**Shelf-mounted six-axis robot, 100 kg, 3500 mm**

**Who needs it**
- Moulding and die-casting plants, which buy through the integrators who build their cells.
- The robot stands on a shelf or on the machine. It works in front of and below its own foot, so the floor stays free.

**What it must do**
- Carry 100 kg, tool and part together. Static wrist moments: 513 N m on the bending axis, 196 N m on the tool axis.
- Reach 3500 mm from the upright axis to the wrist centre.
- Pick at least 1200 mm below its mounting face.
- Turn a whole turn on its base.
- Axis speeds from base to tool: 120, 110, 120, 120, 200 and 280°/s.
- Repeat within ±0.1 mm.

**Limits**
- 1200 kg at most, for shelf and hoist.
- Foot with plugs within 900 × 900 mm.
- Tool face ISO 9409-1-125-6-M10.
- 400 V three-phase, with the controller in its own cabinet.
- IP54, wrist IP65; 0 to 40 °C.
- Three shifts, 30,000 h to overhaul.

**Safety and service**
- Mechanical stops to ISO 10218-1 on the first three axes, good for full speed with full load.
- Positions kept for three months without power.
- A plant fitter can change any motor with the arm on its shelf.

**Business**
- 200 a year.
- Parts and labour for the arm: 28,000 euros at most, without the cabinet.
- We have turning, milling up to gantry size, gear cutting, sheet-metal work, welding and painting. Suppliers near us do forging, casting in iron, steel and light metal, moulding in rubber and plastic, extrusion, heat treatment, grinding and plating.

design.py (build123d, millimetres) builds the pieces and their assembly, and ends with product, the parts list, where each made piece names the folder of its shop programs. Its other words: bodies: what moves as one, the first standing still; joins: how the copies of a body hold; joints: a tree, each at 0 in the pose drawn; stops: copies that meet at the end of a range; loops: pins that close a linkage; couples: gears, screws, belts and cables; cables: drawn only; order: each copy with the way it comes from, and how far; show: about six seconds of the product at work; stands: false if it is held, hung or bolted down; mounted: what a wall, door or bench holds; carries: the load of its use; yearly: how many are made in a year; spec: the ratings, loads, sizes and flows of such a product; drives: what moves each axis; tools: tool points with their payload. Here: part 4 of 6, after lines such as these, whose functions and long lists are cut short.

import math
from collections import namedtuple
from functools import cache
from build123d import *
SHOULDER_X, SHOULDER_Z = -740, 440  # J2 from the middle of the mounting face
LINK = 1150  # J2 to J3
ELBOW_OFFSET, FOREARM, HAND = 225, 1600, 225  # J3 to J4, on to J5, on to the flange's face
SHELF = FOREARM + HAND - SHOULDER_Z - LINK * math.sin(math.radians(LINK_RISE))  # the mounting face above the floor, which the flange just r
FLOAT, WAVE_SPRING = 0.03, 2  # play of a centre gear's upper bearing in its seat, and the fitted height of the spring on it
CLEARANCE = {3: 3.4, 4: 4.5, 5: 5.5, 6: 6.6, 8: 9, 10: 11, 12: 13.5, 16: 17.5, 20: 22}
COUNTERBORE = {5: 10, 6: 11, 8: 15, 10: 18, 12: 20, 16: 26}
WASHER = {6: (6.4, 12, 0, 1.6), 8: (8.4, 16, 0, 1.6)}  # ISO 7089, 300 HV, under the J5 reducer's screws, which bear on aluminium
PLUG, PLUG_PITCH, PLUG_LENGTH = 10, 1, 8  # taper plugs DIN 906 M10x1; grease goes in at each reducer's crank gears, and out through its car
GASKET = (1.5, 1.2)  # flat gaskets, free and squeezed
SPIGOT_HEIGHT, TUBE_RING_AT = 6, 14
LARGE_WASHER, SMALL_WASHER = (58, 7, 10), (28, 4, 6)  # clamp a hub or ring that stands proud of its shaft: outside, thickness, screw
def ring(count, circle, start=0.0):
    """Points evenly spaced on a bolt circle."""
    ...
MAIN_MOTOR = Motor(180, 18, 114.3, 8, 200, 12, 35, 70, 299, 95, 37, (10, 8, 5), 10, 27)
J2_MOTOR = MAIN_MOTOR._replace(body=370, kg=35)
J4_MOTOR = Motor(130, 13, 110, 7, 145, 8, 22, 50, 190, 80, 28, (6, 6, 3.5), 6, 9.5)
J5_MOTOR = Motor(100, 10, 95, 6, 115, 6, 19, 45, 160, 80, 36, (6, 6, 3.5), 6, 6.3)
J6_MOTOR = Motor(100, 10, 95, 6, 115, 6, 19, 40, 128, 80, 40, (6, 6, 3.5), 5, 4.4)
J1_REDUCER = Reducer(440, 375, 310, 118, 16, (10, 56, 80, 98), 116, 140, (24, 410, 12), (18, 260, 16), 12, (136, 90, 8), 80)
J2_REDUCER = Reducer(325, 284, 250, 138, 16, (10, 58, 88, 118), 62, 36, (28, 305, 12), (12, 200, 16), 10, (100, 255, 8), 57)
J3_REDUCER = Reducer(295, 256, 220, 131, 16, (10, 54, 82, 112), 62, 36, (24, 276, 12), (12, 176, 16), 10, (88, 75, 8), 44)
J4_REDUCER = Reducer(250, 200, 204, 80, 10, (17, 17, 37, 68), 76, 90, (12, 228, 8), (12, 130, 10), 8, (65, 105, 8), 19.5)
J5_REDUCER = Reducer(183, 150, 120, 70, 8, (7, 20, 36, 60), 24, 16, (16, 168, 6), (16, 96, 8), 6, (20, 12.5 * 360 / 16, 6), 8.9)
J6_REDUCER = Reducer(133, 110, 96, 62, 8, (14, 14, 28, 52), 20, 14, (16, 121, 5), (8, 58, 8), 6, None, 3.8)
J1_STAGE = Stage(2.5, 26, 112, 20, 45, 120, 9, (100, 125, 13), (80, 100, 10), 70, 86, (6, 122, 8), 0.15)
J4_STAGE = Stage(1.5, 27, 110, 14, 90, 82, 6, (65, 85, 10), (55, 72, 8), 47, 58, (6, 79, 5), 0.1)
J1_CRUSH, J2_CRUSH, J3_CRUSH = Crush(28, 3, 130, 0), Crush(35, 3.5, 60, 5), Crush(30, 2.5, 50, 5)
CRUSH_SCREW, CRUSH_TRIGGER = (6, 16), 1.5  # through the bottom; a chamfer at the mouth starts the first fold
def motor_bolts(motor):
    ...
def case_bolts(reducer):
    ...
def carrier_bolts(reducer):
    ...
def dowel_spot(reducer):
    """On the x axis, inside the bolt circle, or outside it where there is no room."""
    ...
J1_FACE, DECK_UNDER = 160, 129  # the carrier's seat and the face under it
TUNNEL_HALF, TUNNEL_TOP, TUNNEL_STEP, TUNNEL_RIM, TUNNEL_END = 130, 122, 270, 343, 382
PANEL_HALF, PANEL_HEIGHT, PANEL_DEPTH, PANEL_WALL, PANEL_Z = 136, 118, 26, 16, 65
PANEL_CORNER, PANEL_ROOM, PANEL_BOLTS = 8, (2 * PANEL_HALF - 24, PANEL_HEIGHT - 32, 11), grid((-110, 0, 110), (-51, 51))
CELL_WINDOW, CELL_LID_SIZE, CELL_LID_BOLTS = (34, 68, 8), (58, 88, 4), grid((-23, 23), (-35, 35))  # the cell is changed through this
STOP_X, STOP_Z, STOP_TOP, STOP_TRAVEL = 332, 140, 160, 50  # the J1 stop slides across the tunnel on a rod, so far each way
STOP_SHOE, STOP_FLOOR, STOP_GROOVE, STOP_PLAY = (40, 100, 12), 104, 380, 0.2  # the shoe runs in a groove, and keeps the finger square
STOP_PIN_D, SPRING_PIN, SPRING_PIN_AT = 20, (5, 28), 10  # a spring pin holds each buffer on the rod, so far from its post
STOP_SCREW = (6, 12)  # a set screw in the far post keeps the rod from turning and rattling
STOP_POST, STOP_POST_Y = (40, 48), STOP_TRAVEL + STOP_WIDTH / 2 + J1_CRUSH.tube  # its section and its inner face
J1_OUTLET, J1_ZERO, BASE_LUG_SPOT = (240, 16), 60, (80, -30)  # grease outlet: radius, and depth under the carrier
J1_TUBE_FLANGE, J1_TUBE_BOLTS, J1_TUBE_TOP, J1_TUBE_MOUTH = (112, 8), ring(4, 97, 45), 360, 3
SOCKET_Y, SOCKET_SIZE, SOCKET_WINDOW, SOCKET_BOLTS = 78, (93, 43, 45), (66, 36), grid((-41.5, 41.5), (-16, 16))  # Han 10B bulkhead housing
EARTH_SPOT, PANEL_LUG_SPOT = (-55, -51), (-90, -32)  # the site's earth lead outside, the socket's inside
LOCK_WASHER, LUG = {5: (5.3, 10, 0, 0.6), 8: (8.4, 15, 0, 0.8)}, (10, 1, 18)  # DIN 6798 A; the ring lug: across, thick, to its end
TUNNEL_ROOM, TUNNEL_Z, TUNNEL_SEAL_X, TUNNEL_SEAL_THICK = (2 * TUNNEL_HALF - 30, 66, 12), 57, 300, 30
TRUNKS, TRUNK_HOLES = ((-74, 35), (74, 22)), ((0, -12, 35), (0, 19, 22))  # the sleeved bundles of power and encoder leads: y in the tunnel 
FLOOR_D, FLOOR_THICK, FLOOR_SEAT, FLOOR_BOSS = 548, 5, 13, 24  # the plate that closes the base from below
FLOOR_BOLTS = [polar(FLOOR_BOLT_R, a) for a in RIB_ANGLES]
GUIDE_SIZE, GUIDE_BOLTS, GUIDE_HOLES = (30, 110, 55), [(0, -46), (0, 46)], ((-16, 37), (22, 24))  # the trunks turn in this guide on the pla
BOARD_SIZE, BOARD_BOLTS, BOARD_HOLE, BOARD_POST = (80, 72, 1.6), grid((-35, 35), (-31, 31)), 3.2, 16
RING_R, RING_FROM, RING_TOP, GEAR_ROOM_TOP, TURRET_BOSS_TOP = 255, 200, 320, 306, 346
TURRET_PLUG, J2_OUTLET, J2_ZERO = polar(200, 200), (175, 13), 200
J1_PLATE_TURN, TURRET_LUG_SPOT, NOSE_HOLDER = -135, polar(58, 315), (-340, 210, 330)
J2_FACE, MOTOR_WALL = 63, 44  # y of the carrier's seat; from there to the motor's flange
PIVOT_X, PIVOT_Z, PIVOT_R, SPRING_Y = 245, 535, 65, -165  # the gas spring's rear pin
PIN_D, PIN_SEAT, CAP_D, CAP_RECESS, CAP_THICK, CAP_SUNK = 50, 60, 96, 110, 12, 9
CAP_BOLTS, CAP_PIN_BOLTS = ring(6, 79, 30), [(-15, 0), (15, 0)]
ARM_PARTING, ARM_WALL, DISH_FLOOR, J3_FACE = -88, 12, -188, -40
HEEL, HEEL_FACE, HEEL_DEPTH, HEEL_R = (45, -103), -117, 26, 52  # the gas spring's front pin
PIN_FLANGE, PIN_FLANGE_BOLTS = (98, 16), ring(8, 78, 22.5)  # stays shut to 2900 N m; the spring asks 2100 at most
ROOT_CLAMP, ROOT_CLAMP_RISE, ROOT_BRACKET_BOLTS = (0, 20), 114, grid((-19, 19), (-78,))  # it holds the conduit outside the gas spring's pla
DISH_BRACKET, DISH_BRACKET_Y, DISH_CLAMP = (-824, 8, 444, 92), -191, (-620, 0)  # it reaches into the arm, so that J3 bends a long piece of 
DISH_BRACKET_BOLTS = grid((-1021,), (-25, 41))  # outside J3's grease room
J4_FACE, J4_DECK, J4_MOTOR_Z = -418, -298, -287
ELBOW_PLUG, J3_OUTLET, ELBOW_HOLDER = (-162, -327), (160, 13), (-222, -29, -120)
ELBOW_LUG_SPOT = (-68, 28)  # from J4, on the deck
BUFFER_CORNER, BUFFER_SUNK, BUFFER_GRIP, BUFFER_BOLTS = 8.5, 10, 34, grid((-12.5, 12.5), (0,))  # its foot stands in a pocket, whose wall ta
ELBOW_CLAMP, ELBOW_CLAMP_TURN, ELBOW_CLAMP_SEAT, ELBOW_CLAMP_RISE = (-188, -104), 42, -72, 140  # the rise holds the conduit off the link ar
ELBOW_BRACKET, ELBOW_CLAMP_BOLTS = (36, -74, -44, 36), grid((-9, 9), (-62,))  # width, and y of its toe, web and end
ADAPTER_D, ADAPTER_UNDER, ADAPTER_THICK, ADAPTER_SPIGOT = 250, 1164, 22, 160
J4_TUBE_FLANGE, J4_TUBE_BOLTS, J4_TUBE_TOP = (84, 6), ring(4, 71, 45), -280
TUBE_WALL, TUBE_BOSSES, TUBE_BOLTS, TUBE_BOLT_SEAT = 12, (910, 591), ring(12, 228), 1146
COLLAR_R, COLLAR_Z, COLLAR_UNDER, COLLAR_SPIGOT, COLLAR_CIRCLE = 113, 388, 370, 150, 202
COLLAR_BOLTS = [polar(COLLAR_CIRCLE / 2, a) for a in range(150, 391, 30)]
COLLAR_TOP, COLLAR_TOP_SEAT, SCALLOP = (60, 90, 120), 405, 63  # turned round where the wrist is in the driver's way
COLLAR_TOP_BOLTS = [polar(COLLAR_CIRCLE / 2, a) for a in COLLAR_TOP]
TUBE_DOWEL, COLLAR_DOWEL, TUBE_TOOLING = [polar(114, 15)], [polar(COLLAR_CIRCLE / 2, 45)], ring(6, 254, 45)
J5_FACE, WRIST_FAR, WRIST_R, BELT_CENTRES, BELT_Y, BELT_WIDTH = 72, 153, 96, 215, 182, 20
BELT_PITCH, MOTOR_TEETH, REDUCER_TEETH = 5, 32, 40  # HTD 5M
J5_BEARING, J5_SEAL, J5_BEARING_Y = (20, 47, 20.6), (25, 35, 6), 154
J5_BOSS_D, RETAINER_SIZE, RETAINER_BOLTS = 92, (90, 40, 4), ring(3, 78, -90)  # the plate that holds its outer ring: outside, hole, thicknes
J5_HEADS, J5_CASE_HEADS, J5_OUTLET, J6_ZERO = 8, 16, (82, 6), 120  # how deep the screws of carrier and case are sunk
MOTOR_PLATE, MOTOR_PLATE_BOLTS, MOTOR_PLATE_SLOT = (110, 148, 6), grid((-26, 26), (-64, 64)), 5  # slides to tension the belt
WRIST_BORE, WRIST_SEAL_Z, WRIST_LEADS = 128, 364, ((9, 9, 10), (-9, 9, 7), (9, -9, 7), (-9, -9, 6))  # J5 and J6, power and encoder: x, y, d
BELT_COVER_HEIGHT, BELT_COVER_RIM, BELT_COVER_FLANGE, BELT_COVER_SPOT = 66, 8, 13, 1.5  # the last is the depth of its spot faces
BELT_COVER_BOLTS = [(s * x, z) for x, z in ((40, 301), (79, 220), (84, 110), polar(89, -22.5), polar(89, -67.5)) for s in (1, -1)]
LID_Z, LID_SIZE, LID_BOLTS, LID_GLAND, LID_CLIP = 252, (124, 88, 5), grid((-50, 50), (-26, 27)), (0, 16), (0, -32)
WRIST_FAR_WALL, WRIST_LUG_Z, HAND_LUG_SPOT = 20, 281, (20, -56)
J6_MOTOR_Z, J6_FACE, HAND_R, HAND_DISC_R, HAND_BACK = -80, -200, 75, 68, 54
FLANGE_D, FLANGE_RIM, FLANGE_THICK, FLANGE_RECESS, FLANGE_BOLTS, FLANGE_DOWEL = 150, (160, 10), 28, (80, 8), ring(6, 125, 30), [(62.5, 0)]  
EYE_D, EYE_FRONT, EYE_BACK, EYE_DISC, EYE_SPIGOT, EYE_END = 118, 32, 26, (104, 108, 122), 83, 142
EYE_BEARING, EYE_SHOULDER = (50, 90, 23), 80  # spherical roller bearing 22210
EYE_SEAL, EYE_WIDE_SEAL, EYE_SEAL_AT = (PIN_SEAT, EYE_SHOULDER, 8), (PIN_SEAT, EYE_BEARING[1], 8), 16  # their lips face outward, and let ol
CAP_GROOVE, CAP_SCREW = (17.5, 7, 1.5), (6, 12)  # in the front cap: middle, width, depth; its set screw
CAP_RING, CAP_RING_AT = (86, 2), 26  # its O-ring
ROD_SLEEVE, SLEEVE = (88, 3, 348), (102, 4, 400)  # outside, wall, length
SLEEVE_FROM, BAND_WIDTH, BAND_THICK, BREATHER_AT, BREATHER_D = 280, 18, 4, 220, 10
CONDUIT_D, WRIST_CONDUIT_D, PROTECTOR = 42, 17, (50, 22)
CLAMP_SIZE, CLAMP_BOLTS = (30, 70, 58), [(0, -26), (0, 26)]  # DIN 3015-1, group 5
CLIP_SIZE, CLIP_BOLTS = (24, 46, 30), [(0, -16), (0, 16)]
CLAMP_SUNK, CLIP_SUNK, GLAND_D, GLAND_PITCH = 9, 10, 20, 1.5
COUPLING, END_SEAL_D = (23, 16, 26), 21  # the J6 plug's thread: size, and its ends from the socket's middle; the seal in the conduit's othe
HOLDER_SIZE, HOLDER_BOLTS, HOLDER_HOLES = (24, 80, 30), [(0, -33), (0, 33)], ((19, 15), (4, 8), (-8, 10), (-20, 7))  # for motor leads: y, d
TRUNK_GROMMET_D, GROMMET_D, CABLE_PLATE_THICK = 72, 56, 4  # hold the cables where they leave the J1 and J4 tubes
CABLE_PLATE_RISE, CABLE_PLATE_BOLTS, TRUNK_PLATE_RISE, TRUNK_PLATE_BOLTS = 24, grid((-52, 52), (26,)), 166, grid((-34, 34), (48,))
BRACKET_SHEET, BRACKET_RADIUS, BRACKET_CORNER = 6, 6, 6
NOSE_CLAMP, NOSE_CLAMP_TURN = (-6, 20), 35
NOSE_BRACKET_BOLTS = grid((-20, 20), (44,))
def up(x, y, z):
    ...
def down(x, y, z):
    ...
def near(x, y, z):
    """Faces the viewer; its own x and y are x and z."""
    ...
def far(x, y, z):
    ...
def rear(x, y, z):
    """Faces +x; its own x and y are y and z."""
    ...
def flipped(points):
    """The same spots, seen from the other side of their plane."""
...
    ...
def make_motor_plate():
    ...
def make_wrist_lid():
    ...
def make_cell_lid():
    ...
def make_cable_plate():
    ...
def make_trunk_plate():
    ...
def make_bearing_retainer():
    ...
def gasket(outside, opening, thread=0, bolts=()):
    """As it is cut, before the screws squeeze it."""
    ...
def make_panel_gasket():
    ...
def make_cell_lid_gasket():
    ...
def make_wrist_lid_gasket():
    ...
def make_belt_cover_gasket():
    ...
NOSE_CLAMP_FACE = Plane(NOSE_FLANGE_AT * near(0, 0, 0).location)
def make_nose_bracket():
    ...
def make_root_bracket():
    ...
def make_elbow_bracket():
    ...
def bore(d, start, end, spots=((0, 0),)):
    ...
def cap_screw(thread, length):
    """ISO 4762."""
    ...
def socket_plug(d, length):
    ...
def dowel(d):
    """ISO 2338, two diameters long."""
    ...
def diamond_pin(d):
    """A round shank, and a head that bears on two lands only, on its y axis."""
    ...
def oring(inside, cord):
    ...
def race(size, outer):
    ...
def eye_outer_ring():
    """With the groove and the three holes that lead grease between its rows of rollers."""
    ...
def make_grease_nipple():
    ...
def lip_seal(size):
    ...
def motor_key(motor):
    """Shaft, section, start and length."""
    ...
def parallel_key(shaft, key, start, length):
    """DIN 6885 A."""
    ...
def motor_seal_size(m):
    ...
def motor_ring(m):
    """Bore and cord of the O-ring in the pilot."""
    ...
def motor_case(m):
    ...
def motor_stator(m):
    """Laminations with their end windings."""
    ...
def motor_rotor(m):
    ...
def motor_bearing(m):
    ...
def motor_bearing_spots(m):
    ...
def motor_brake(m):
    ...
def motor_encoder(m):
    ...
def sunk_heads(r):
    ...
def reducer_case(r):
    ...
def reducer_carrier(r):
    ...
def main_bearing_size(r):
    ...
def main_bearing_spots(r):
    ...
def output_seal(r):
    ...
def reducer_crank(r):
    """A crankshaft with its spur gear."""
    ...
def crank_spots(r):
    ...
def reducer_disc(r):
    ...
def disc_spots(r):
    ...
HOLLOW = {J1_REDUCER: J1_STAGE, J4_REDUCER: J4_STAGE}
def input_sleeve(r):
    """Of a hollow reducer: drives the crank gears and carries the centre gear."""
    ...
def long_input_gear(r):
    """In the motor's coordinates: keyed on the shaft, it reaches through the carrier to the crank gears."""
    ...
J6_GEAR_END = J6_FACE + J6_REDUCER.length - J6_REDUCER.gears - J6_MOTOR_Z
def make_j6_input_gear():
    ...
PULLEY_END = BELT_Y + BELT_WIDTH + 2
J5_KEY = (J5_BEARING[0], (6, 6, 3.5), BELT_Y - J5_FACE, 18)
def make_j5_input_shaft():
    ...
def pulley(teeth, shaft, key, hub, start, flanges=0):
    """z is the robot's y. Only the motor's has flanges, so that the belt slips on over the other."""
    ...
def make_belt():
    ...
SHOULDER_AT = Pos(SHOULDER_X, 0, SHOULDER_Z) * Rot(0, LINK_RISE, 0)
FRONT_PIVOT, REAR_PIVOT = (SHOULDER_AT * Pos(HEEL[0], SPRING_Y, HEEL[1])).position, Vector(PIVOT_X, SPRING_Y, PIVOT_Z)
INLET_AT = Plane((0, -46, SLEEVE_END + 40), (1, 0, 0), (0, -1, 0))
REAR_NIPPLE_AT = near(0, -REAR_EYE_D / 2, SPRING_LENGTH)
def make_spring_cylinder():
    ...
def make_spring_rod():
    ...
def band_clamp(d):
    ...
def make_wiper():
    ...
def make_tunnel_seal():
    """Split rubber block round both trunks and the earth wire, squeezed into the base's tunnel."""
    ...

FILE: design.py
def make_wrist_seal():
    """Split rubber plug round the four leads; its rim is squeezed by a quarter in the wrist's neck."""
    r = WRIST_BORE / 2
    with BuildPart() as seal:
        spin([(0, 0), (r - 1.5, 0), (r - 1.5, 8), (r + 2, 13), (r + 2, 28), (r - 6, 28), (r - 6, 8), (0, 8)])
        spin(hoop(0, 46, 8, 24))
        for x, y, d in WRIST_LEADS:
            bore(d, 0, 24, [(x, y)])
    return seal.part


def grommet(size, holes):
    """Split, so that it goes round the cables."""
    r, lip, top = size / 2 + 0.5, size / 2 + 3, CABLE_PLATE_THICK
    with BuildPart() as rubber:
        spin([(0, -3), (lip, -3), (lip, 0), (r, 0), (r, top), (lip, top), (lip, top + 3), (r - 3, top + 10), (0, top + 10)])
        for x, y, d in holes:
            bore(d, -3, top + 10, [(x, y)])
    return rubber.part


def make_earth_lug():
    """DIN 46234."""
    d, thick, end = LUG
    with BuildPart() as lug:
        prism(Plane.XY, pear((0, 0), d / 2, (end - 4, 0), 3), thick)
        prism(rear(end - 9, 0, 3), disc(5.6), 9)
        prism(Plane.XY, disc(LOCK_WASHER[5][0]), thick, Mode.SUBTRACT)
    return lug.part


def make_gland_nut():
    with BuildPart() as nut:
        with BuildSketch():
            RegularPolygon(12, 6, major_radius=False)
            Circle(GLAND_D / 2, mode=Mode.SUBTRACT)
        extrude(amount=6)
    return nut.part


def make_breather():
    """Snaps into the sleeve with a barb."""
    r, wall = BREATHER_D / 2, SLEEVE[1] + 0.4
    return turned([(3.8, -wall - 1.4), (r - 0.3, -wall - 1.4), (r + 0.6, -wall), (r, -wall), (r, 0), (10, 0), (10, 8, 3), (1.5, 8), (1.5, 4), (3.8, 4)])


# ---------------------------------------------------------------- harness fittings
def make_clamp_half():
    """Its back is z = 0, and the conduit runs along x."""
    length, width, height = CLAMP_SIZE
    with BuildPart() as half:
        prism(Plane.XY, oblong(length, width, 9), height / 2)
        prism(rear(-length, 0, height / 2), disc(CONDUIT_D), 2 * length, Mode.SUBTRACT)
        bore(CLEARANCE[6], 0, height, CLAMP_BOLTS)
        bore(COUNTERBORE[6], 0, CLAMP_SUNK, CLAMP_BOLTS)
    return half.part


def holder(size, holes, bolts):
    """Hinged, so that it closes round the leads, which run along x."""
    length, width, height = size
    with BuildPart() as clip:
        prism(rear(-length / 2, 0, 0), shape([(-width / 2, 0), (width / 2, 0), (width / 2, height, 5), (-width / 2, height, 5)]), length)
        for y, d in holes:
            prism(rear(-length, y, height / 2), disc(d), 2 * length, Mode.SUBTRACT)
        bore(CLEARANCE[5], 0, height, bolts)
        bore(COUNTERBORE[5], height - CLIP_SUNK, height, bolts)
    return clip.part


GLAND_END, GLAND_MIDDLE = -GASKET[1] - LID_SIZE[2] - 8, CLIP_SIZE[2] / 2 - GASKET[1]


def make_j6_socket():
    """An angled coupler that a nut holds in the lid: its potted contacts take a keyed plug on each side. Its outlet points to -y."""
    r, (thread, start, end) = GLAND_D / 2, COUPLING
    with BuildPart() as socket:
        spin([(0, GLAND_END), (r, GLAND_END), (r, 0), (r + 3, 0), (r + 3, GLAND_MIDDLE + 14, 9), (0, GLAND_MIDDLE + 14)])
        prism(near(0, 0, GLAND_MIDDLE), disc(thread), end)
        bore(GLAND_D - 4, GLAND_END, -2)
        prism(near(0, -start, GLAND_MIDDLE), disc(thread - 4), end - start, Mode.SUBTRACT)
    return socket.part


def make_j6_inner_plug():
    return turned(chamfered([(0, GLAND_END - 4), (GLAND_D / 2 - 2, GLAND_END - 4, True), (GLAND_D / 2 - 2, -2, True), (0, -2)]))


def make_j6_plug():
    """Its coupling nut begins at z = 0, and its back seals on the conduit."""
    r, deep, back = COUPLING[0] / 2, COUPLING[2] - COUPLING[1], WRIST_CONDUIT_D / 2
    return turned(chamfered([(r, 0), (r + 2, 0, True), (r + 2, deep + 3), (back + 2, deep + 6), (back + 2, deep + 9), (back, deep + 9), (back, deep + 6), (0, deep + 6), (0, deep), (r, deep)]))


def make_conduit_end_seal():
    """Closes the conduit round the two J6 leads, and is squeezed by the hand's clip."""
    r, half = END_SEAL_D / 2 + 0.7, CLIP_SIZE[0] / 2
    with BuildPart() as seal:
        spin([(WRIST_CONDUIT_D / 2, -half - 2), (r, -half - 2), (r, half), (r + 2, half), (r + 2, half + 10, 3), (0, half + 10), (0, half - 4), (WRIST_CONDUIT_D / 2, half - 4)], rear(0, 0, 0))
        for side, (_, _, d) in zip((1, -1), WRIST_LEADS[2:]):
            prism(rear(0, 4 * side, 0), disc(d), half + 10, Mode.SUBTRACT)
    return seal.part


def make_socket():
    length, width, height = SOCKET_SIZE
    with BuildPart() as socket:
        prism(Plane.XY, oblong(length, width, 4), 4)
        boss(up(0, 0, 4), oblong(73, width - 3, 5), 25)
        prism(down(0, 0, 0), oblong(SOCKET_WINDOW[0] - 4, SOCKET_WINDOW[1] - 4, 4), 14)
        prism(up(0, 0, 18), oblong(62, 33, 3), 12, Mode.SUBTRACT)
        for side in (1, -1):  # the locking lever
            prism(near(0, side * (width / 2 + 0.5) + 3.5, 0), shape([(-26, 10, 4), (26, 10, 4), (26, height, 4), (18, height), (18, 20, 4), (-18, 20, 4), (-18, height), (-26, height, 4)]), 7)
        bore(CLEARANCE[4], 0, 4, SOCKET_BOLTS)
    return socket.part


# ================================================================ where things stand
ROBOT = Pos(0, 0, SHELF)
ARM_AT = ROBOT * SHOULDER_AT
ELBOW_AT = Pos((ARM_AT * Pos(-LINK, 0, 0)).position)
WRIST_AT = ELBOW_AT * Pos(-ELBOW_OFFSET, 0, -FOREARM)
SPRING_AT = ROBOT * Plane(FRONT_PIVOT, (0, -1, 0), REAR_PIVOT - FRONT_PIVOT).location
FRONT_PIN_AT, REAR_PIN_AT = ARM_AT * near(HEEL[0], SPRING_Y, HEEL[1]).location, ROBOT * near(*REAR_PIVOT).location
PANEL_AT = ROBOT * rear(TUNNEL_END + GASKET[1], 0, PANEL_Z).location
FLIP = Rot(180, 0, 0)
EARTH_AT, TUNNEL_SEAL_AT = PANEL_AT * Pos(*EARTH_SPOT, PANEL_DEPTH), ROBOT * rear(TUNNEL_SEAL_X, 0, TUNNEL_Z).location
LUGS = [("base", PANEL_AT * Pos(*PANEL_LUG_SPOT, PANEL_FLOOR) * FLIP), ("turret", ROBOT * Pos(*TURRET_LUG_SPOT, TURRET_BOSS_TOP) * Rot(0, 0, 315)),
        ("elbow", ELBOW_AT * Pos(-ELBOW_OFFSET, 0, J4_DECK) * Pos(*ELBOW_LUG_SPOT) * Rot(0, 0, -90)),
        ("forearm", WRIST_AT * near(0, WRIST_FAR - WRIST_FAR_WALL, WRIST_LUG_Z).location), ("hand", WRIST_AT * Pos(*HAND_LUG_SPOT, J6_MOTOR_Z) * Rot(0, 0, 180)),
        ("base", ROBOT * Pos(*BASE_LUG_SPOT, DECK_UNDER) * FLIP), ("link arm", ARM_AT * ARM_LUG_AT.location * Rot(0, 0, 215))]
CELL_LID_AT, SOCKETS = PANEL_AT * Pos(0, 0, PANEL_GASKETS), [PANEL_AT * Pos(*spot, PANEL_GASKETS) for spot in SOCKET_SPOTS]
UNDER = Pos(0, 0, -sum(GASKET) / 2)  # from a cover to its gasket


def lift(z):
    return Pos(0, 0, z)


# Each joint: reducer, its carrier's place and body, its case's place and body; motor, its place and body.
Drive = namedtuple("Drive", "reducer carrier_at carrier_on case_at case_on motor motor_at motor_on")
J1_AT, J4_AT = ROBOT * lift(J1_FACE), ELBOW_AT * Pos(-ELBOW_OFFSET, 0, J4_FACE)
J5_AT, J6_AT = WRIST_AT * far(0, J5_FACE, 0).location, WRIST_AT * lift(J6_FACE)
DRIVES = {
    "J1": Drive(J1_REDUCER, J1_AT, "base", J1_AT, "turret", MAIN_MOTOR, ROBOT * J1_MOTOR_AT.location, "turret"),
    "J2": Drive(J2_REDUCER, ROBOT * near(SHOULDER_X, J2_FACE, SHOULDER_Z).location, "turret", ARM_AT * near(0, J2_FACE, 0).location, "link arm", J2_MOTOR, ROBOT * J2_MOTOR_AT.location, "turret"),
    "J3": Drive(J3_REDUCER, ELBOW_AT * near(0, J3_FACE, 0).location, "elbow", ARM_AT * near(-LINK, J3_FACE, 0).location, "link arm",
                MAIN_MOTOR, ELBOW_AT * far(0, J3_FACE + MOTOR_WALL, 0).location * Rot(0, 0, 180), "elbow"),
    "J4": Drive(J4_REDUCER, J4_AT, "forearm", J4_AT, "elbow", J4_MOTOR, ELBOW_AT * J4_MOTOR_AT.location * Rot(0, 0, 90), "elbow"),
    "J5": Drive(J5_REDUCER, J5_AT, "hand", J5_AT, "forearm", J5_MOTOR, WRIST_AT * near(0, WRIST_FAR, BELT_CENTRES).location * Rot(0, 0, 90), "forearm"),
    "J6": Drive(J6_REDUCER, J6_AT, "flange", J6_AT, "hand", J6_MOTOR, WRIST_AT * lift(J6_MOTOR_Z) * Rot(0, 0, -90), "hand")}
J1, J2, J3, J4, J5, J6 = DRIVES.values()
MOTOR_NAMES = {MAIN_MOTOR: "Main motor", J2_MOTOR: "J2 motor", J4_MOTOR: "J4 motor", J5_MOTOR: "J5 motor", J6_MOTOR: "J6 motor"}


def rotor_at(drive):
    """A geared rotor is turned so that its pinion's teeth fall between the centre gear's."""
    if drive.reducer not in HOLLOW:
        return drive.motor_at
    s = HOLLOW[drive.reducer]
    return Pos(drive.motor_at.position) * Rot(0, 0, s.angle + 180 - (0.5 - s.angle * s.wheel / 360 % 1) * 360 / s.pinion)


def shaft_end(drive):
    return rotor_at(drive) * lift(-drive.motor.reach - 1)


def centre_bearing_spots(drive):
    r, s = drive.reducer, HOLLOW[drive.reducer]
    return [drive.carrier_at * lift(z) for z in (r.length - r.gears - s.bearing[2], s.face + s.width + s.hub)]


def tube_seal_at(drive):
    s = HOLLOW[drive.reducer]
    return centre_bearing_spots(drive)[1] * lift(s.bearing[2] + WAVE_SPRING + s.seal[2]) * FLIP


def wave_spring(drive):
    _, outside, width = HOLLOW[drive.reducer].bearing
    return centre_bearing_spots(drive)[1] * lift(width) * turned(hoop(outside - 9, outside - 1, 0, WAVE_SPRING))


J1_TUBE_AT, ADAPTER_AT = ROBOT * lift(DECK_UNDER), WRIST_AT * lift(ADAPTER_UNDER)
J4_TUBE_AT = ADAPTER_AT * lift(-SPIGOT_HEIGHT)
BELT_AT, MOTOR_PLATE_AT, WRIST_LID_AT = WRIST_AT * far(0, 0, 0).location, WRIST_AT * far(0, WRIST_FAR, BELT_CENTRES).location, WRIST_AT * LID_AT.offset(GASKET[1]).location
BELT_COVER_AT, GLAND_AT = WRIST_AT * Pos(0, GASKET[1], 0), WRIST_LID_AT * Pos(*LID_GLAND, LID_SIZE[2] + GASKET[1])
MOTOR_PULLEY_AT = J5.motor_at * FLIP * lift(-WRIST_FAR)
BOARD_AT, J6_PLUG_AT = PANEL_AT * lift(PANEL_FLOOR - BOARD_POST - BOARD_SIZE[2]), GLAND_AT * near(0, -COUPLING[1], GLAND_MIDDLE).location
BUFFER_BLOCK_AT, CUPS = ELBOW_AT * BUFFER_PLANE.offset(-BUFFER_SUNK).location, [ARM_AT * plane.location for plane in (*J2_BUFFER_SEATS, *J3_BUFFER_SEATS)]
SWING_STOP_AT, FLOOR_AT, GUIDE_AT = ROBOT * Pos(STOP_X, 0, STOP_FLOOR), ROBOT * lift(FLOOR_SEAT - FLOOR_THICK), ROBOT * Pos(GUIDE_X, 0, FLOOR_SEAT)

J1_BUFFERS_AT = [ROBOT * plane.location for plane in (far(STOP_X, -STOP_POST_Y, STOP_Z), near(STOP_X, STOP_POST_Y, STOP_Z))]
NIPPLES = [("spring rod", SPRING_AT * EYE_NIPPLE_AT.location), ("spring cylinder", SPRING_AT * REAR_NIPPLE_AT.location)]
GROMMETS = [ROBOT * lift(TURRET_BOSS_TOP + TRUNK_PLATE_RISE), ELBOW_AT * Pos(-ELBOW_OFFSET, 0, J4_DECK + CABLE_PLATE_RISE)]
TRUNK_PLATE_AT = GROMMETS[0] * Rot(0, 0, J1_PLATE_TURN)
HOLDERS = [("turret", ROBOT * NOSE_HOLDER_AT.location), ("elbow", ELBOW_AT * ELBOW_HOLDER_AT.location)]
ROOT_PLATE_AT, DISH_PLATE_AT = ARM_AT * ROOT_BRACKET_AT.location, ARM_AT * near(0, DISH_BRACKET_Y, 0).location
CLAMPS = [("turret", ROBOT * NOSE_BRACKET_AT.location * NOSE_CLAMP_FACE.location * Pos(*NOSE_CLAMP) * Rot(0, 0, NOSE_CLAMP_TURN)),
          ("link arm", ROOT_PLATE_AT * Pos(*ROOT_CLAMP, ROOT_CLAMP_RISE)), ("link arm", DISH_PLATE_AT * Pos(*DISH_CLAMP, BRACKET_SHEET)),
          ("elbow", ELBOW_AT * ELBOW_CLAMP_PLANE.location * lift(ELBOW_CLAMP_RISE))]
CLIPS = [("forearm", WRIST_LID_AT * Pos(*LID_CLIP, LID_SIZE[2]) * Rot(0, 0, 90)), ("hand", WRIST_AT * HAND_CLIP_AT.location)]
PROTECTORS = [ARM_AT * Plane(at, z_dir=way).location for at, way in (((-8, -334, 0), (-0.53, 0.8, 0.3)), ((-LINK - 6, -240, -10), (-1, 0, -0.25)))]
J5_BEARING_AT, RETAINER_AT = BELT_AT * lift(J5_BEARING_Y), BELT_AT * lift(J5_BOSS_TOP)
J5_CARRIER_SEAT, J5_CASE_SEAT = J5_AT * lift(HAND_BACK + J5_HEADS - J5_FACE) * FLIP, BELT_AT * lift(WRIST_FAR - J5_CASE_HEADS)
# Each joint's grease inlet, then its outlet on the other side of the discs.
PLUGS = [(body, at * plane.location) for body, at, plane in (
    ("turret", ROBOT, up(*TURRET_PLUG, RING_TOP)), ("base", ROBOT, outlet_at(J1_REDUCER, J1_SEAT, *J1_OUTLET)),
    ("link arm", ARM_AT, ARM_PLUGS[0]), ("turret", ROBOT, outlet_at(J2_REDUCER, J2_SEAT, *J2_OUTLET)),
    ("link arm", ARM_AT, ARM_PLUGS[1]), ("elbow", ELBOW_AT, outlet_at(J3_REDUCER, J3_SEAT, *J3_OUTLET)),
    ("elbow", ELBOW_AT, ELBOW_PLUG_AT.offset(-6)), ("forearm", ADAPTER_AT, outlet_at(J4_REDUCER, J4_SEAT, *J4_OUTLET)),
    ("forearm", WRIST_AT, J5_PLUG), ("hand", WRIST_AT, outlet_at(J5_REDUCER, J5_SEAT, *J5_OUTLET)),
    ("hand", WRIST_AT, J6_PLUG), ("flange", WRIST_AT * lift(-HAND), J6_OUTLET_AT))]
# A diamond pin clocks each carrier, and leaves the centring to its pilot; round dowels clock the forearm and the wrist, whose spigots have room.
# Diameter, body, place, and the piece that it is pressed into.
DIAMOND_PINS = [(d.reducer.dowel, d.carrier_on, d.carrier_at * Pos(*dowel_spot(d.reducer)[0], -d.reducer.dowel), f"{j} carrier-1") for j, d in DRIVES.items()]
DOWELS = [(8, "forearm", ADAPTER_AT * Pos(*TUBE_DOWEL[0], -8), "Forearm adapter-1"), (8, "forearm", WRIST_AT * Pos(*COLLAR_DOWEL[0], COLLAR_Z - 8), "Wrist body-1")]

# Screws by their job: thread, length, body, and where the heads bear. All are class 12.9; those with their heads on bare aluminium and those on
# end washers take the torque of class 8.8. All but the covers' go in with a threadlocker that also seals, and the reducers' faces
# and the forearm's flanges take flange sealant
# At full torque, friction carries 2760 N m at the J5 carrier and 2660 at its case (peak 1500), and 1350 at the J6 case (peak 610).
Screws = namedtuple("Screws", "thread length body places")


def screwed(thread, length, body, at, spots=((0, 0),)):
    return Screws(thread, length, body, [at * Pos(*spot) for spot in spots])


def carrier_screws(d, grip, length):
    return screwed(d.reducer.bolts[2], length, d.carrier_on, d.carrier_at * lift(-grip) * FLIP, carrier_bolts(d.reducer))


def case_screws(d, length):
    return screwed(d.reducer.case_bolts[2], length, d.case_on, d.case_at * lift(d.reducer.case[1] + sunk_heads(d.reducer)) * FLIP, case_bolts(d.reducer))


def motor_screws(d, length):
    return screwed(d.motor.screw, length, d.motor_on, d.motor_at * lift(d.motor.plate), motor_bolts(d.motor))


def gear_screws(joint, length):
    d = DRIVES[joint]
    s = HOLLOW[d.reducer]
    return screwed(s.bolts[2], length, f"{joint} input", d.carrier_at * lift(s.face + s.width), ring(*s.bolts[:2]))


JOBS = {
    "J1 carrier": carrier_screws(J1, J1_FACE - DECK_UNDER, 55), "J2 carrier": carrier_screws(J2, MOTOR_WALL - 18, 50), "J3 carrier": carrier_screws(J3, MOTOR_WALL - 18, 50),
    "J4 carrier": carrier_screws(J4, ADAPTER_SEAT + SPIGOT_HEIGHT, 40), "J5 carrier": carrier_screws(J5, J5_FACE - HAND_BACK - J5_HEADS + WASHER[8][3], 25), "J6 carrier": carrier_screws(J6, FLANGE_SEAT - FLANGE_RECESS[1] - 9, 20),
    "J1 case": case_screws(J1, 45), "J2 case": case_screws(J2, 50), "J3 case": case_screws(J3, 50), "J4 case": case_screws(J4, 25), "J6 case": case_screws(J6, 20),
    "J5 case": screwed(6, 45, "forearm", J5_CASE_SEAT * lift(WASHER[6][3]), case_bolts(J5_REDUCER)), "retainer": screwed(4, 12, "forearm", RETAINER_AT * lift(RETAINER_SIZE[2]), RETAINER_BOLTS),
    **{f"{joint} motor": motor_screws(DRIVES[joint], length) for joint, length in zip(DRIVES, (40, 40, 40, 30, 16, 20))},
    "J1 gear": gear_screws("J1", 35), "J4 gear": gear_screws("J4", 20),
    "J1 shaft": screwed(10, 25, "J1 rotor", shaft_end(J1) * lift(-LARGE_WASHER[1]) * FLIP), "J4 shaft": screwed(6, 16, "J4 rotor", shaft_end(J4) * lift(-SMALL_WASHER[1]) * FLIP),
    **{f"{joint} shaft": screwed(10, 60, f"{joint} rotor", DRIVES[joint].motor_at * lift(-MAIN_MOTOR.reach - 40) * FLIP) for joint in ("J2", "J3")},
    "J5 shaft": screwed(6, 20, "J5 rotor", MOTOR_PULLEY_AT * lift(PULLEY_END + SMALL_WASHER[1])), "J5 input": screwed(6, 16, "J5 input", BELT_AT * lift(PULLEY_END + SMALL_WASHER[1])),
    "J6 shaft": screwed(5, 35, "J6 rotor", J6.motor_at * lift(J6_GEAR_END) * FLIP),
    "J1 tube": screwed(6, 20, "base", J1_TUBE_AT * lift(-J1_TUBE_FLANGE[1]) * FLIP, J1_TUBE_BOLTS), "J4 tube": screwed(5, 16, "forearm", J4_TUBE_AT * lift(-J4_TUBE_FLANGE[1]) * FLIP, J4_TUBE_BOLTS),
    "forearm": screwed(10, 40, "forearm", WRIST_AT * lift(TUBE_BOLT_SEAT) * FLIP, TUBE_BOLTS),
    "collar": screwed(8, 35, "forearm", WRIST_AT * lift(COLLAR_UNDER) * FLIP, flipped(COLLAR_BOLTS)), "collar top": screwed(8, 35, "forearm", WRIST_AT * lift(COLLAR_TOP_SEAT), COLLAR_TOP_BOLTS),
    "motor plate": screwed(6, 20, "forearm", MOTOR_PLATE_AT * lift(MOTOR_PLATE[2]), MOTOR_PLATE_BOLTS),
    "belt cover": screwed(5, 16, "forearm", BELT_AT * lift(WRIST_FAR + GASKET[1] + BELT_COVER_RIM - BELT_COVER_SPOT), flipped(BELT_COVER_BOLTS)), "lid": screwed(5, 16, "forearm", WRIST_LID_AT * lift(LID_SIZE[2]), LID_BOLTS),
    "front pin": screwed(10, 25, "link arm", FRONT_PIN_AT * lift(RACE + LARGE_WASHER[1])), "rear pin": screwed(10, 25, "turret", REAR_PIN_AT * lift(FORK_END - LARGE_WASHER[1]) * FLIP),
    "pin flange": screwed(8, 20, "link arm", FRONT_PIN_AT * lift(PIN_FLANGE_AT - 8.5), PIN_FLANGE_BOLTS),
    "cap": screwed(6, 16, "turret", REAR_PIN_AT * lift(EAR_AT + CAP_THICK - 6.5), CAP_BOLTS), "cap pin": screwed(8, 20, "turret", REAR_PIN_AT * lift(EAR_AT + CAP_THICK - 8.5), CAP_PIN_BOLTS),
    "panel": screwed(6, 35, "base", PANEL_AT * lift(PANEL_DEPTH), PANEL_BOLTS), "earth": screwed(8, 12, "base", EARTH_AT * lift(LOCK_WASHER[8][3])),
    "cell lid": screwed(4, 12, "base", CELL_LID_AT * lift(CELL_LID_SIZE[2]), CELL_LID_BOLTS),
    "socket": screwed(4, 12, "base", PANEL_AT * lift(PANEL_GASKETS + 4), [(x + u, v) for x, _ in SOCKET_SPOTS for u, v in SOCKET_BOLTS]),
    "board": screwed(3, 25, "base", BOARD_AT * FLIP, BOARD_BOLTS),
    "buffer": screwed(12, 50, "elbow", BUFFER_BLOCK_AT * lift(BUFFER_GRIP), BUFFER_BOLTS),
    **{f"cup {k}": screwed(*CRUSH_SCREW, "link arm", at * lift(J2_CRUSH.bottom)) for k, at in enumerate(CUPS)},
    "floor": screwed(6, 14, "base", FLOOR_AT * FLIP, FLOOR_BOLTS), "guide": screwed(5, 50, "base", GUIDE_AT * lift(GUIDE_SIZE[2] - CLIP_SUNK), GUIDE_BOLTS),
    "nose bracket": screwed(8, 16, "turret", ROBOT * NOSE_BRACKET_AT.location * lift(BRACKET_SHEET), NOSE_BRACKET_BOLTS),
    "rod sleeve": screwed(5, 16, "spring rod", SPRING_AT * sleeve_screw(ROD_SLEEVE[0] / 2 + BAND_THICK, EYE_DISC[2] + 1).location),
    "spring sleeve": screwed(5, 16, "spring cylinder", SPRING_AT * sleeve_screw(SLEEVE[0] / 2 + BAND_THICK, SLEEVE_FROM + SLEEVE_BAND).location),
    "root bracket": screwed(8, 16, "link arm", ROOT_PLATE_AT * lift(BRACKET_SHEET), ROOT_BRACKET_BOLTS), "dish bracket": screwed(6, 14, "link arm", DISH_PLATE_AT * lift(BRACKET_SHEET), DISH_BRACKET_BOLTS),
    "elbow bracket": screwed(6, 16, "elbow", ELBOW_AT * ELBOW_CLAMP_PLANE.location * lift(BRACKET_SHEET), ELBOW_CLAMP_BOLTS),
    **{f"clamp {k}": screwed(6, 55, body, at * lift(CLAMP_SIZE[2] - CLAMP_SUNK), CLAMP_BOLTS) for k, (body, at) in enumerate(CLAMPS)},
    **{f"lug {k}": screwed(5, 10, body, at * lift(LOCK_WASHER[5][3] + LUG[1])) for k, (body, at) in enumerate(LUGS)},
    "trunk plate": screwed(8, 180, "turret", TRUNK_PLATE_AT * lift(CABLE_PLATE_THICK), TRUNK_PLATE_BOLTS),
    "cable plate": screwed(6, 40, "elbow", GROMMETS[1] * lift(CABLE_PLATE_THICK), CABLE_PLATE_BOLTS),
    **{f"holder {k}": screwed(5, 30, body, at * lift(HOLDER_SIZE[2] - CLIP_SUNK), HOLDER_BOLTS) for k, (body, at) in enumerate(HOLDERS)},
    **{f"clip {k}": screwed(5, length, body, at * lift(CLIP_SIZE[2] - CLIP_SUNK), CLIP_BOLTS) for k, ((body, at), length) in enumerate(zip(CLIPS, (25, 30)))}}


def screws(thread, length):
    return [at * cap_screw(thread, length) for job in JOBS.values() if job[:2] == (thread, length) for at in job.places]


def diamond_pins(d):
    return [at * diamond_pin(d) for size, _, at, _ in DIAMOND_PINS if size == d]


def on_motors(motor, make, spots=(Pos(),), turning=False):
    return [(rotor_at(d) if turning else d.motor_at) * spot * make(motor) for d in DRIVES.values() if d.motor is motor for spot in spots]


def motor_oring(motor):
    return oring(*motor_ring(motor))


def motor_seal(motor):
    return lip_seal(motor_seal_size(motor))


def motor_shaft_key(motor):
    return parallel_key(*motor_key(motor))


def main_races(d, outer):
    return [(d.case_at if outer else d.carrier_at) * spot * race(main_bearing_size(d.reducer), outer) for spot in main_bearing_spots(d.reducer)]


if __name__ == "__main__":
    large_washer, small_washer, clamp_half, socket, lug = make_large_end_washer(), make_small_end_washer(), make_clamp_half(), make_socket(), make_earth_lug()
    j1_buffer, j2_buffer, j3_buffer, nipple = make_j1_buffer(), make_j2_buffer(), make_j3_buffer(), make_grease_nipple()
    spring_pin = turned(hoop(0.6 * SPRING_PIN[0], SPRING_PIN[0], -SPRING_PIN[1] / 2, SPRING_PIN[1] / 2))
    trunk_post, washer = turned(hoop(CLEARANCE[8], 16, -TRUNK_PLATE_RISE, 0)), {thread: turned(hoop(*size)) for thread, size in WASHER.items()}
    lead_holder, plug = holder(HOLDER_SIZE, HOLDER_HOLES, HOLDER_BOLTS), socket_plug(PLUG, PLUG_LENGTH)
    spacer, plate_spacer, lug_washer = turned(hoop(BOARD_HOLE, 6, 0, BOARD_POST)), turned(hoop(CLEARANCE[6], 12, -CABLE_PLATE_RISE, 0)), turned(hoop(*LOCK_WASHER[5]))
    socket_gasket = gasket(oblong(*SOCKET_SIZE[:2], 4), oblong(*SOCKET_WINDOW, 5), 4, SOCKET_BOLTS)
    assembly = Compound(children=[
        ROBOT * make_base(),  # Base-1
        ROBOT * make_turret(),  # Turret-1
        ARM_AT * make_link_arm(),  # Link arm-1
        ELBOW_AT * make_elbow_housing(),  # Elbow housing-1
        ADAPTER_AT * make_forearm_adapter(),  # Forearm adapter-1
        WRIST_AT * make_forearm_tube(),  # Forearm tube-1
        WRIST_AT * make_wrist_body(),  # Wrist body-1
        WRIST_AT * lift(WRIST_SEAL_Z) * make_wrist_seal(),  # Wrist seal-1
        WRIST_AT * TEST_PORT_AT.location * plug,  # Test plug-1
        BELT_COVER_AT * make_belt_cover(),  # Belt cover-1
        WRIST_AT * near(0, WRIST_FAR, 0).location * UNDER * make_belt_cover_gasket(),  # Belt cover gasket-1
        WRIST_LID_AT * make_wrist_lid(),  # Wrist lid-1
        WRIST_LID_AT * UNDER * make_wrist_lid_gasket(),  # Wrist lid gasket-1
        WRIST_AT * make_tilting_housing(),  # Tilting housing-1
        WRIST_AT * lift(-HAND) * make_tool_flange(),  # Tool flange-1
        # the base's fittings
        SWING_STOP_AT * make_swing_stop(),  # Swing stop-1
        ROBOT * far(STOP_X, 0, STOP_Z).location * make_stop_pin(),  # Stop pin-1
        *[at * j1_buffer for at in J1_BUFFERS_AT],  # J1 buffer
        *[at * rear(0, 0, SPRING_PIN_AT).location * spring_pin for at in J1_BUFFERS_AT],  # Spring pin
        ROBOT * STOP_SCREW_AT.location * socket_plug(*STOP_SCREW),  # Stop set screw-1
        FLOOR_AT * make_floor_plate(),  # Floor plate-1
        GUIDE_AT * holder(GUIDE_SIZE, GUIDE_HOLES, GUIDE_BOLTS),  # Trunk guide-1
        PANEL_AT * make_connector_panel(),  # Connector panel-1
        SOCKETS[0] * socket,  # Power socket-1
        SOCKETS[1] * socket,  # Signal socket-1
        *[at * UNDER * socket_gasket for at in SOCKETS],  # Socket gasket
        CELL_LID_AT * make_cell_lid(),  # Cell lid-1
        CELL_LID_AT * UNDER * make_cell_lid_gasket(),  # Cell lid gasket-1
        EARTH_AT * turned(hoop(*LOCK_WASHER[8])),  # Earth lock washer-1
        *[at * lug_washer for _, at in LUGS],  # Lug lock washer
        *[at * lift(LOCK_WASHER[5][3]) * lug for _, at in LUGS],  # Earth lug
        PANEL_AT * UNDER * make_panel_gasket(),  # Panel gasket-1
        TUNNEL_SEAL_AT * make_tunnel_seal(),  # Tunnel seal-1
        BOARD_AT * make_battery_board(),  # Battery board-1
        *[BOARD_AT * Pos(*spot, BOARD_SIZE[2]) * spacer for spot in BOARD_BOLTS],  # Board spacer
        # gas spring
        SPRING_AT * make_spring_cylinder(),  # Spring cylinder-1
        SPRING_AT * make_spring_rod(),  # Spring rod-1
        SPRING_AT * INLET_AT.location * plug,  # Gas inlet plug-1
        SPRING_AT * make_spring_eye(),  # Spring eye-1
        SPRING_AT * lift(EYE_DISC[2]) * make_rod_sleeve(),  # Rod sleeve-1
        SPRING_AT * lift(SLEEVE_FROM) * make_spring_sleeve(),  # Spring sleeve-1
        SPRING_AT * lift(SLEEVE_FROM) * make_wiper(),  # Wiper ring-1
        SPRING_AT * lift(SLEEVE_FROM) * SLEEVE_CUTS[0].plane.location * make_breather(),  # Breather-1
        SPRING_AT * lift(EYE_DISC[2] + 1) * band_clamp(ROD_SLEEVE[0]),  # Rod sleeve band-1
        SPRING_AT * lift(SLEEVE_FROM + SLEEVE_BAND) * band_clamp(SLEEVE[0]),  # Spring sleeve band-1
        *[at * lift(-RACE) * race(EYE_BEARING, False) for at in (FRONT_PIN_AT, REAR_PIN_AT)],  # Eye bearing inner ring
        *[at * lift(-RACE) * eye_outer_ring() for at in (FRONT_PIN_AT, REAR_PIN_AT)],  # Eye bearing outer ring
        *[at * lift(-EYE_SEAL_AT) * FLIP * lip_seal(EYE_SEAL) for at in (FRONT_PIN_AT, REAR_PIN_AT)],  # Eye seal
        REAR_PIN_AT * lift(EYE_SEAL_AT) * lip_seal(EYE_WIDE_SEAL),  # Wide eye seal-1
        *[at * nipple for _, at in NIPPLES],  # Grease nipple
        FRONT_PIN_AT * lift(CAP_RING_AT) * oring(*CAP_RING),  # Cap O-ring-1
        SPRING_AT * CAP_SCREW_AT.location * socket_plug(*CAP_SCREW),  # Cap set screw-1
        FRONT_PIN_AT * make_front_pin(),  # Front pin-1
        FRONT_PIN_AT * make_front_cap(),  # Front cap-1
        REAR_PIN_AT * make_rear_pin(),  # Rear pin-1
        REAR_PIN_AT * make_pin_bush(),  # Pin bush-1
        REAR_PIN_AT * lift(EAR_AT) * make_rear_cap(),  # Rear cap-1
        shaft_end(J1) * FLIP * large_washer,  # Large end washer-1
        FRONT_PIN_AT * lift(RACE) * large_washer,  # Large end washer-2
        REAR_PIN_AT * lift(FORK_END) * FLIP * large_washer,  # Large end washer-3
        # gear and belt stages
        J1_AT * lift(J1_STAGE.face) * make_j1_centre_gear(),  # J1 centre gear-1
        shaft_end(J1) * make_j1_pinion(),  # J1 pinion-1
        J1_TUBE_AT * make_j1_cable_tube(),  # J1 cable tube-1
        J1_TUBE_AT * lift(TUBE_RING_AT) * oring(75, 3),  # J1 tube O-ring-1
        tube_seal_at(J1) * lip_seal(J1_STAGE.seal),  # J1 tube seal-1
        *[at * race(J1_STAGE.bearing, False) for at in centre_bearing_spots(J1)],  # J1 gear bearing inner ring
        *[at * race(J1_STAGE.bearing, True) for at in centre_bearing_spots(J1)],  # J1 gear bearing outer ring
        wave_spring(J1),  # J1 wave spring-1
        J4_AT * lift(J4_STAGE.face) * make_j4_centre_gear(),  # J4 centre gear-1
        shaft_end(J4) * make_j4_pinion(),  # J4 pinion-1
        J4_TUBE_AT * make_j4_cable_tube(),  # J4 cable tube-1
        J4_TUBE_AT * lift(TUBE_RING_AT) * oring(51.5, 2),  # J4 tube O-ring-1
        tube_seal_at(J4) * lip_seal(J4_STAGE.seal),  # J4 tube seal-1
        *[at * race(J4_STAGE.bearing, False) for at in centre_bearing_spots(J4)],  # J4 gear bearing inner ring
        *[at * race(J4_STAGE.bearing, True) for at in centre_bearing_spots(J4)],  # J4 gear bearing outer ring
        wave_spring(J4),  # J4 wave spring-1
        MOTOR_PLATE_AT * make_motor_plate(),  # Motor plate-1

        MOTOR_PULLEY_AT * pulley(MOTOR_TEETH, J5_MOTOR.shaft, J5_MOTOR.key, 32, WRIST_FAR + J5_MOTOR.pilot_length + 2, 3),  # Motor pulley-1
        BELT_AT * pulley(REDUCER_TEETH, *J5_KEY[:2], 26, J5_BOSS_TOP),  # Reducer pulley-1
        WRIST_AT * near(0, BELT_Y + BELT_WIDTH, 0).location * make_belt(),  # Belt-1
        J5_AT * parallel_key(*J5_KEY),  # J5 input key-1
        BELT_AT * lift(J5_BEARING_Y - 2) * FLIP * lip_seal(J5_SEAL),  # J5 input seal-1
        J5_BEARING_AT * race(J5_BEARING, False),  # J5 input bearing inner ring-1
        J5_BEARING_AT * race(J5_BEARING, True),  # J5 input bearing outer ring-1
        RETAINER_AT * make_bearing_retainer(),  # Bearing retainer-1
        shaft_end(J4) * FLIP * small_washer,  # Small end washer-1
        MOTOR_PULLEY_AT * lift(PULLEY_END) * small_washer,  # Small end washer-2
        BELT_AT * lift(PULLEY_END) * small_washer,  # Small end washer-3
        # reducers
        J1.case_at * reducer_case(J1_REDUCER),  # J1 case-1
        J1.carrier_at * reducer_carrier(J1_REDUCER),  # J1 carrier-1
        J1_AT * input_sleeve(J1_REDUCER),  # J1 input gear-1
        *[J1.carrier_at * spot * reducer_crank(J1_REDUCER) for spot in crank_spots(J1_REDUCER)],  # J1 crankshaft
        *[J1.carrier_at * spot * reducer_disc(J1_REDUCER) for spot in disc_spots(J1_REDUCER)],  # J1 cycloid disc
        *main_races(J1, False),  # J1 main bearing inner ring
        *main_races(J1, True),  # J1 main bearing outer ring
        J1.case_at * lift(J1_REDUCER.case[0]) * output_seal(J1_REDUCER),  # J1 output seal-1
        J2.case_at * reducer_case(J2_REDUCER),  # J2 case-1
        J2.carrier_at * reducer_carrier(J2_REDUCER),  # J2 carrier-1
        J2.motor_at * long_input_gear(J2_REDUCER),  # J2 input gear-1
        *[J2.carrier_at * spot * reducer_crank(J2_REDUCER) for spot in crank_spots(J2_REDUCER)],  # J2 crankshaft
        *[J2.carrier_at * spot * reducer_disc(J2_REDUCER) for spot in disc_spots(J2_REDUCER)],  # J2 cycloid disc
        *main_races(J2, False),  # J2 main bearing inner ring
        *main_races(J2, True),  # J2 main bearing outer ring
        J2.case_at * lift(J2_REDUCER.case[0]) * output_seal(J2_REDUCER),  # J2 output seal-1
        J3.case_at * reducer_case(J3_REDUCER),  # J3 case-1
        J3.carrier_at * reducer_carrier(J3_REDUCER),  # J3 carrier-1
        J3.motor_at * long_input_gear(J3_REDUCER),  # J3 input gear-1
        *[J3.carrier_at * spot * reducer_crank(J3_REDUCER) for spot in crank_spots(J3_REDUCER)],  # J3 crankshaft
        *[J3.carrier_at * spot * reducer_disc(J3_REDUCER) for spot in disc_spots(J3_REDUCER)],  # J3 cycloid disc
        *main_races(J3, False),  # J3 main bearing inner ring
        *main_races(J3, True),  # J3 main bearing outer ring
        J3.case_at * lift(J3_REDUCER.case[0]) * output_seal(J3_REDUCER),  # J3 output seal-1
        J4.case_at * reducer_case(J4_REDUCER),  # J4 case-1
        J4.carrier_at * reducer_carrier(J4_REDUCER),  # J4 carrier-1
        J4_AT * input_sleeve(J4_REDUCER),  # J4 input gear-1
        *[J4.carrier_at * spot * reducer_crank(J4_REDUCER) for spot in crank_spots(J4_REDUCER)],  # J4 crankshaft
        *[J4.carrier_at * spot * reducer_disc(J4_REDUCER) for spot in disc_spots(J4_REDUCER)],  # J4 cycloid disc
        *main_races(J4, False),  # J4 main bearing inner ring
        *main_races(J4, True),  # J4 main bearing outer ring
        J4.case_at * lift(J4_REDUCER.case[0]) * output_seal(J4_REDUCER),  # J4 output seal-1
        J5.case_at * reducer_case(J5_REDUCER),  # J5 case-1
        J5.carrier_at * reducer_carrier(J5_REDUCER),  # J5 carrier-1
        J5_AT * make_j5_input_shaft(),  # J5 input gear-1
        *[J5.carrier_at * spot * reducer_crank(J5_REDUCER) for spot in crank_spots(J5_REDUCER)],  # J5 crankshaft
        *[J5.carrier_at * spot * reducer_disc(J5_REDUCER) for spot in disc_spots(J5_REDUCER)],  # J5 cycloid disc
        *main_races(J5, False),  # J5 main bearing inner ring
        *main_races(J5, True),  # J5 main bearing outer ring
        J5.case_at * lift(J5_REDUCER.case[0]) * output_seal(J5_REDUCER),  # J5 output seal-1
        J6.case_at * reducer_case(J6_REDUCER),  # J6 case-1
        J6.carrier_at * reducer_carrier(J6_REDUCER),  # J6 carrier-1
        J6.motor_at * make_j6_input_gear(),  # J6 input gear-1
        *[J6.carrier_at * spot * reducer_crank(J6_REDUCER) for spot in crank_spots(J6_REDUCER)],  # J6 crankshaft
        *[J6.carrier_at * spot * reducer_disc(J6_REDUCER) for spot in disc_spots(J6_REDUCER)],  # J6 cycloid disc
        *main_races(J6, False),  # J6 main bearing inner ring
        *main_races(J6, True),  # J6 main bearing outer ring
        J6.case_at * lift(J6_REDUCER.case[0]) * output_seal(J6_REDUCER),  # J6 output seal-1
        # servo motors
        *on_motors(MAIN_MOTOR, motor_case),  # Main motor case
        *on_motors(MAIN_MOTOR, motor_stator),  # Main motor stator
        *on_motors(MAIN_MOTOR, motor_rotor, turning=True),  # Main motor rotor
        *on_motors(MAIN_MOTOR, motor_bearing, motor_bearing_spots(MAIN_MOTOR)),  # Main motor bearing
        *on_motors(MAIN_MOTOR, motor_brake),  # Main motor brake
        *on_motors(MAIN_MOTOR, motor_encoder),  # Main motor encoder
        *on_motors(MAIN_MOTOR, motor_shaft_key, turning=True),  # Main motor key
        *on_motors(MAIN_MOTOR, motor_oring, [lift(-MAIN_MOTOR.pilot_length / 2)]),  # Main motor O-ring
        *on_motors(MAIN_MOTOR, motor_seal, [lift(-1) * FLIP]),  # Main motor shaft seal
        *on_motors(J2_MOTOR, motor_case),  # J2 motor case
        *on_motors(J2_MOTOR, motor_stator),  # J2 motor stator
        *on_motors(J2_MOTOR, motor_rotor, turning=True),  # J2 motor rotor
        *on_motors(J2_MOTOR, motor_bearing, motor_bearing_spots(J2_MOTOR)),  # J2 motor bearing
        *on_motors(J2_MOTOR, motor_brake),  # J2 motor brake
        *on_motors(J2_MOTOR, motor_encoder),  # J2 motor encoder
        *on_motors(J2_MOTOR, motor_shaft_key, turning=True),  # J2 motor key
        *on_motors(J2_MOTOR, motor_oring, [lift(-J2_MOTOR.pilot_length / 2)]),  # J2 motor O-ring
        *on_motors(J2_MOTOR, motor_seal, [lift(-1) * FLIP]),  # J2 motor shaft seal
        *on_motors(J4_MOTOR, motor_case),  # J4 motor case
        *on_motors(J4_MOTOR, motor_stator),  # J4 motor stator
        *on_motors(J4_MOTOR, motor_rotor, turning=True),  # J4 motor rotor
        *on_motors(J4_MOTOR, motor_bearing, motor_bearing_spots(J4_MOTOR)),  # J4 motor bearing
        *on_motors(J4_MOTOR, motor_brake),  # J4 motor brake
        *on_motors(J4_MOTOR, motor_encoder),  # J4 motor encoder
        *on_motors(J4_MOTOR, motor_shaft_key, turning=True),  # J4 motor key
        *on_motors(J4_MOTOR, motor_oring, [lift(-J4_MOTOR.pilot_length / 2)]),  # J4 motor O-ring
        *on_motors(J4_MOTOR, motor_seal, [lift(-1) * FLIP]),  # J4 motor shaft seal
        *on_motors(J5_MOTOR, motor_case),  # J5 motor case
        *on_motors(J5_MOTOR, motor_stator),  # J5 motor stator
        *on_motors(J5_MOTOR, motor_rotor, turning=True),  # J5 motor rotor
        *on_motors(J5_MOTOR, motor_bearing, motor_bearing_spots(J5_MOTOR)),  # J5 motor bearing
        *on_motors(J5_MOTOR, motor_brake),  # J5 motor brake
        *on_motors(J5_MOTOR, motor_encoder),  # J5 motor encoder
        *on_motors(J5_MOTOR, motor_shaft_key, turning=True),  # J5 motor key
        *on_motors(J6_MOTOR, motor_case),  # J6 motor case
        *on_motors(J6_MOTOR, motor_stator),  # J6 motor stator
        *on_motors(J6_MOTOR, motor_rotor, turning=True),  # J6 motor rotor
        *on_motors(J6_MOTOR, motor_bearing, motor_bearing_spots(J6_MOTOR)),  # J6 motor bearing
        *on_motors(J6_MOTOR, motor_brake),  # J6 motor brake
        *on_motors(J6_MOTOR, motor_encoder),  # J6 motor encoder
        *on_motors(J6_MOTOR, motor_shaft_key, turning=True),  # J6 motor key
        *on_motors(J6_MOTOR, motor_oring, [lift(-J6_MOTOR.pilot_length / 2)]),  # J6 motor O-ring
        *on_motors(J6_MOTOR, motor_seal, [lift(-1) * FLIP]),  # J6 motor shaft seal
        # harness fittings
        ROBOT * NOSE_BRACKET_AT.location * make_nose_bracket(),  # Nose bracket-1
        ROOT_PLATE_AT * make_root_bracket(),  # Root bracket-1
        DISH_PLATE_AT * make_dish_bracket(),  # Dish bracket-1
        ELBOW_AT * ELBOW_CLAMP_PLANE.location * make_elbow_bracket(),  # Elbow bracket-1
        *[at * side * clamp_half for _, at in CLAMPS for side in (Pos(), lift(CLAMP_SIZE[2]) * FLIP)],  # Clamp half
        CLIPS[0][1] * holder(CLIP_SIZE, [(0, WRIST_CONDUIT_D)], CLIP_BOLTS),  # Wrist clip-1
        CLIPS[1][1] * holder(CLIP_SIZE, [(0, END_SEAL_D)], CLIP_BOLTS),  # Hand clip-1
        CLIPS[1][1] * lift(CLIP_SIZE[2] / 2) * make_conduit_end_seal(),  # Conduit end seal-1
        *[at * lead_holder for _, at in HOLDERS],  # Lead holder
        TRUNK_PLATE_AT * make_trunk_plate(),  # Trunk plate-1
        *[TRUNK_PLATE_AT * Pos(*spot) * trunk_post for spot in TRUNK_PLATE_BOLTS],  # Trunk post
        GROMMETS[1] * make_cable_plate(),  # Cable plate-1
        *[GROMMETS[1] * Pos(*spot) * plate_spacer for spot in CABLE_PLATE_BOLTS],  # Plate spacer
        GROMMETS[0] * grommet(TRUNK_GROMMET_D, TRUNK_HOLES),  # Trunk grommet-1
        GROMMETS[1] * grommet(GROMMET_D, WRIST_LEADS),  # Lead grommet-1
        GLAND_AT * make_j6_socket(),  # J6 socket-1
        GLAND_AT * make_j6_inner_plug(),  # J6 inner plug-1
        J6_PLUG_AT * make_j6_plug(),  # J6 plug-1
        GLAND_AT * UNDER * gasket(disc(GLAND_D + 6), disc(GLAND_D)),  # Gland gasket-1
        WRIST_LID_AT * Pos(*LID_GLAND) * FLIP * make_gland_nut(),  # Gland nut-1
        # stops of J2 and J3
        BUFFER_BLOCK_AT * make_buffer(),  # Buffer-1
        *[at * j2_buffer for at in CUPS[:2]],  # J2 buffer
        *[at * j3_buffer for at in CUPS[2:]],  # J3 buffer
        # plugs, dowels and screws
        *[at * plug for _, at in PLUGS],  # Grease plug
        *[J5_CASE_SEAT * Pos(*spot) * washer[6] for spot in case_bolts(J5_REDUCER)],  # Washer 6
        *[J5_CARRIER_SEAT * Pos(*spot) * washer[8] for spot in carrier_bolts(J5_REDUCER)],  # Washer 8
        *diamond_pins(6),  # Diamond pin 6
        *diamond_pins(8),  # Diamond pin 8
        *diamond_pins(10),  # Diamond pin 10
        *diamond_pins(12),  # Diamond pin 12
        *[at * dowel(d) for d, _, at, _ in DOWELS],  # Dowel 8
        *screws(3, 25),  # Screw M3x25
        *screws(4, 12),  # Screw M4x12
        *screws(5, 10),  # Screw M5x10
        *screws(5, 16),  # Screw M5x16
        *screws(5, 20),  # Screw M5x20
        *screws(5, 25),  # Screw M5x25
        *screws(5, 30),  # Screw M5x30
        *screws(5, 35),  # Screw M5x35
        *screws(5, 50),  # Screw M5x50
        *screws(6, 14),  # Screw M6x14
        *screws(6, 16),  # Screw M6x16
        *screws(6, 20),  # Screw M6x20
        *screws(6, 35),  # Screw M6x35
        *screws(6, 40),  # Screw M6x40
        *screws(6, 45),  # Screw M6x45
        *screws(6, 55),  # Screw M6x55
        *screws(8, 12),  # Screw M8x12
        *screws(8, 16),  # Screw M8x16
        *screws(8, 20),  # Screw M8x20
        *screws(8, 25),  # Screw M8x25
        *screws(8, 30),  # Screw M8x30
        *screws(8, 35),  # Screw M8x35
        *screws(8, 180),  # Screw M8x180
        *screws(10, 25),  # Screw M10x25
        *screws(10, 40),  # Screw M10x40
        *screws(10, 60),  # Screw M10x60
        *screws(12, 40),  # Screw M12x40
        *screws(12, 45),  # Screw M12x45
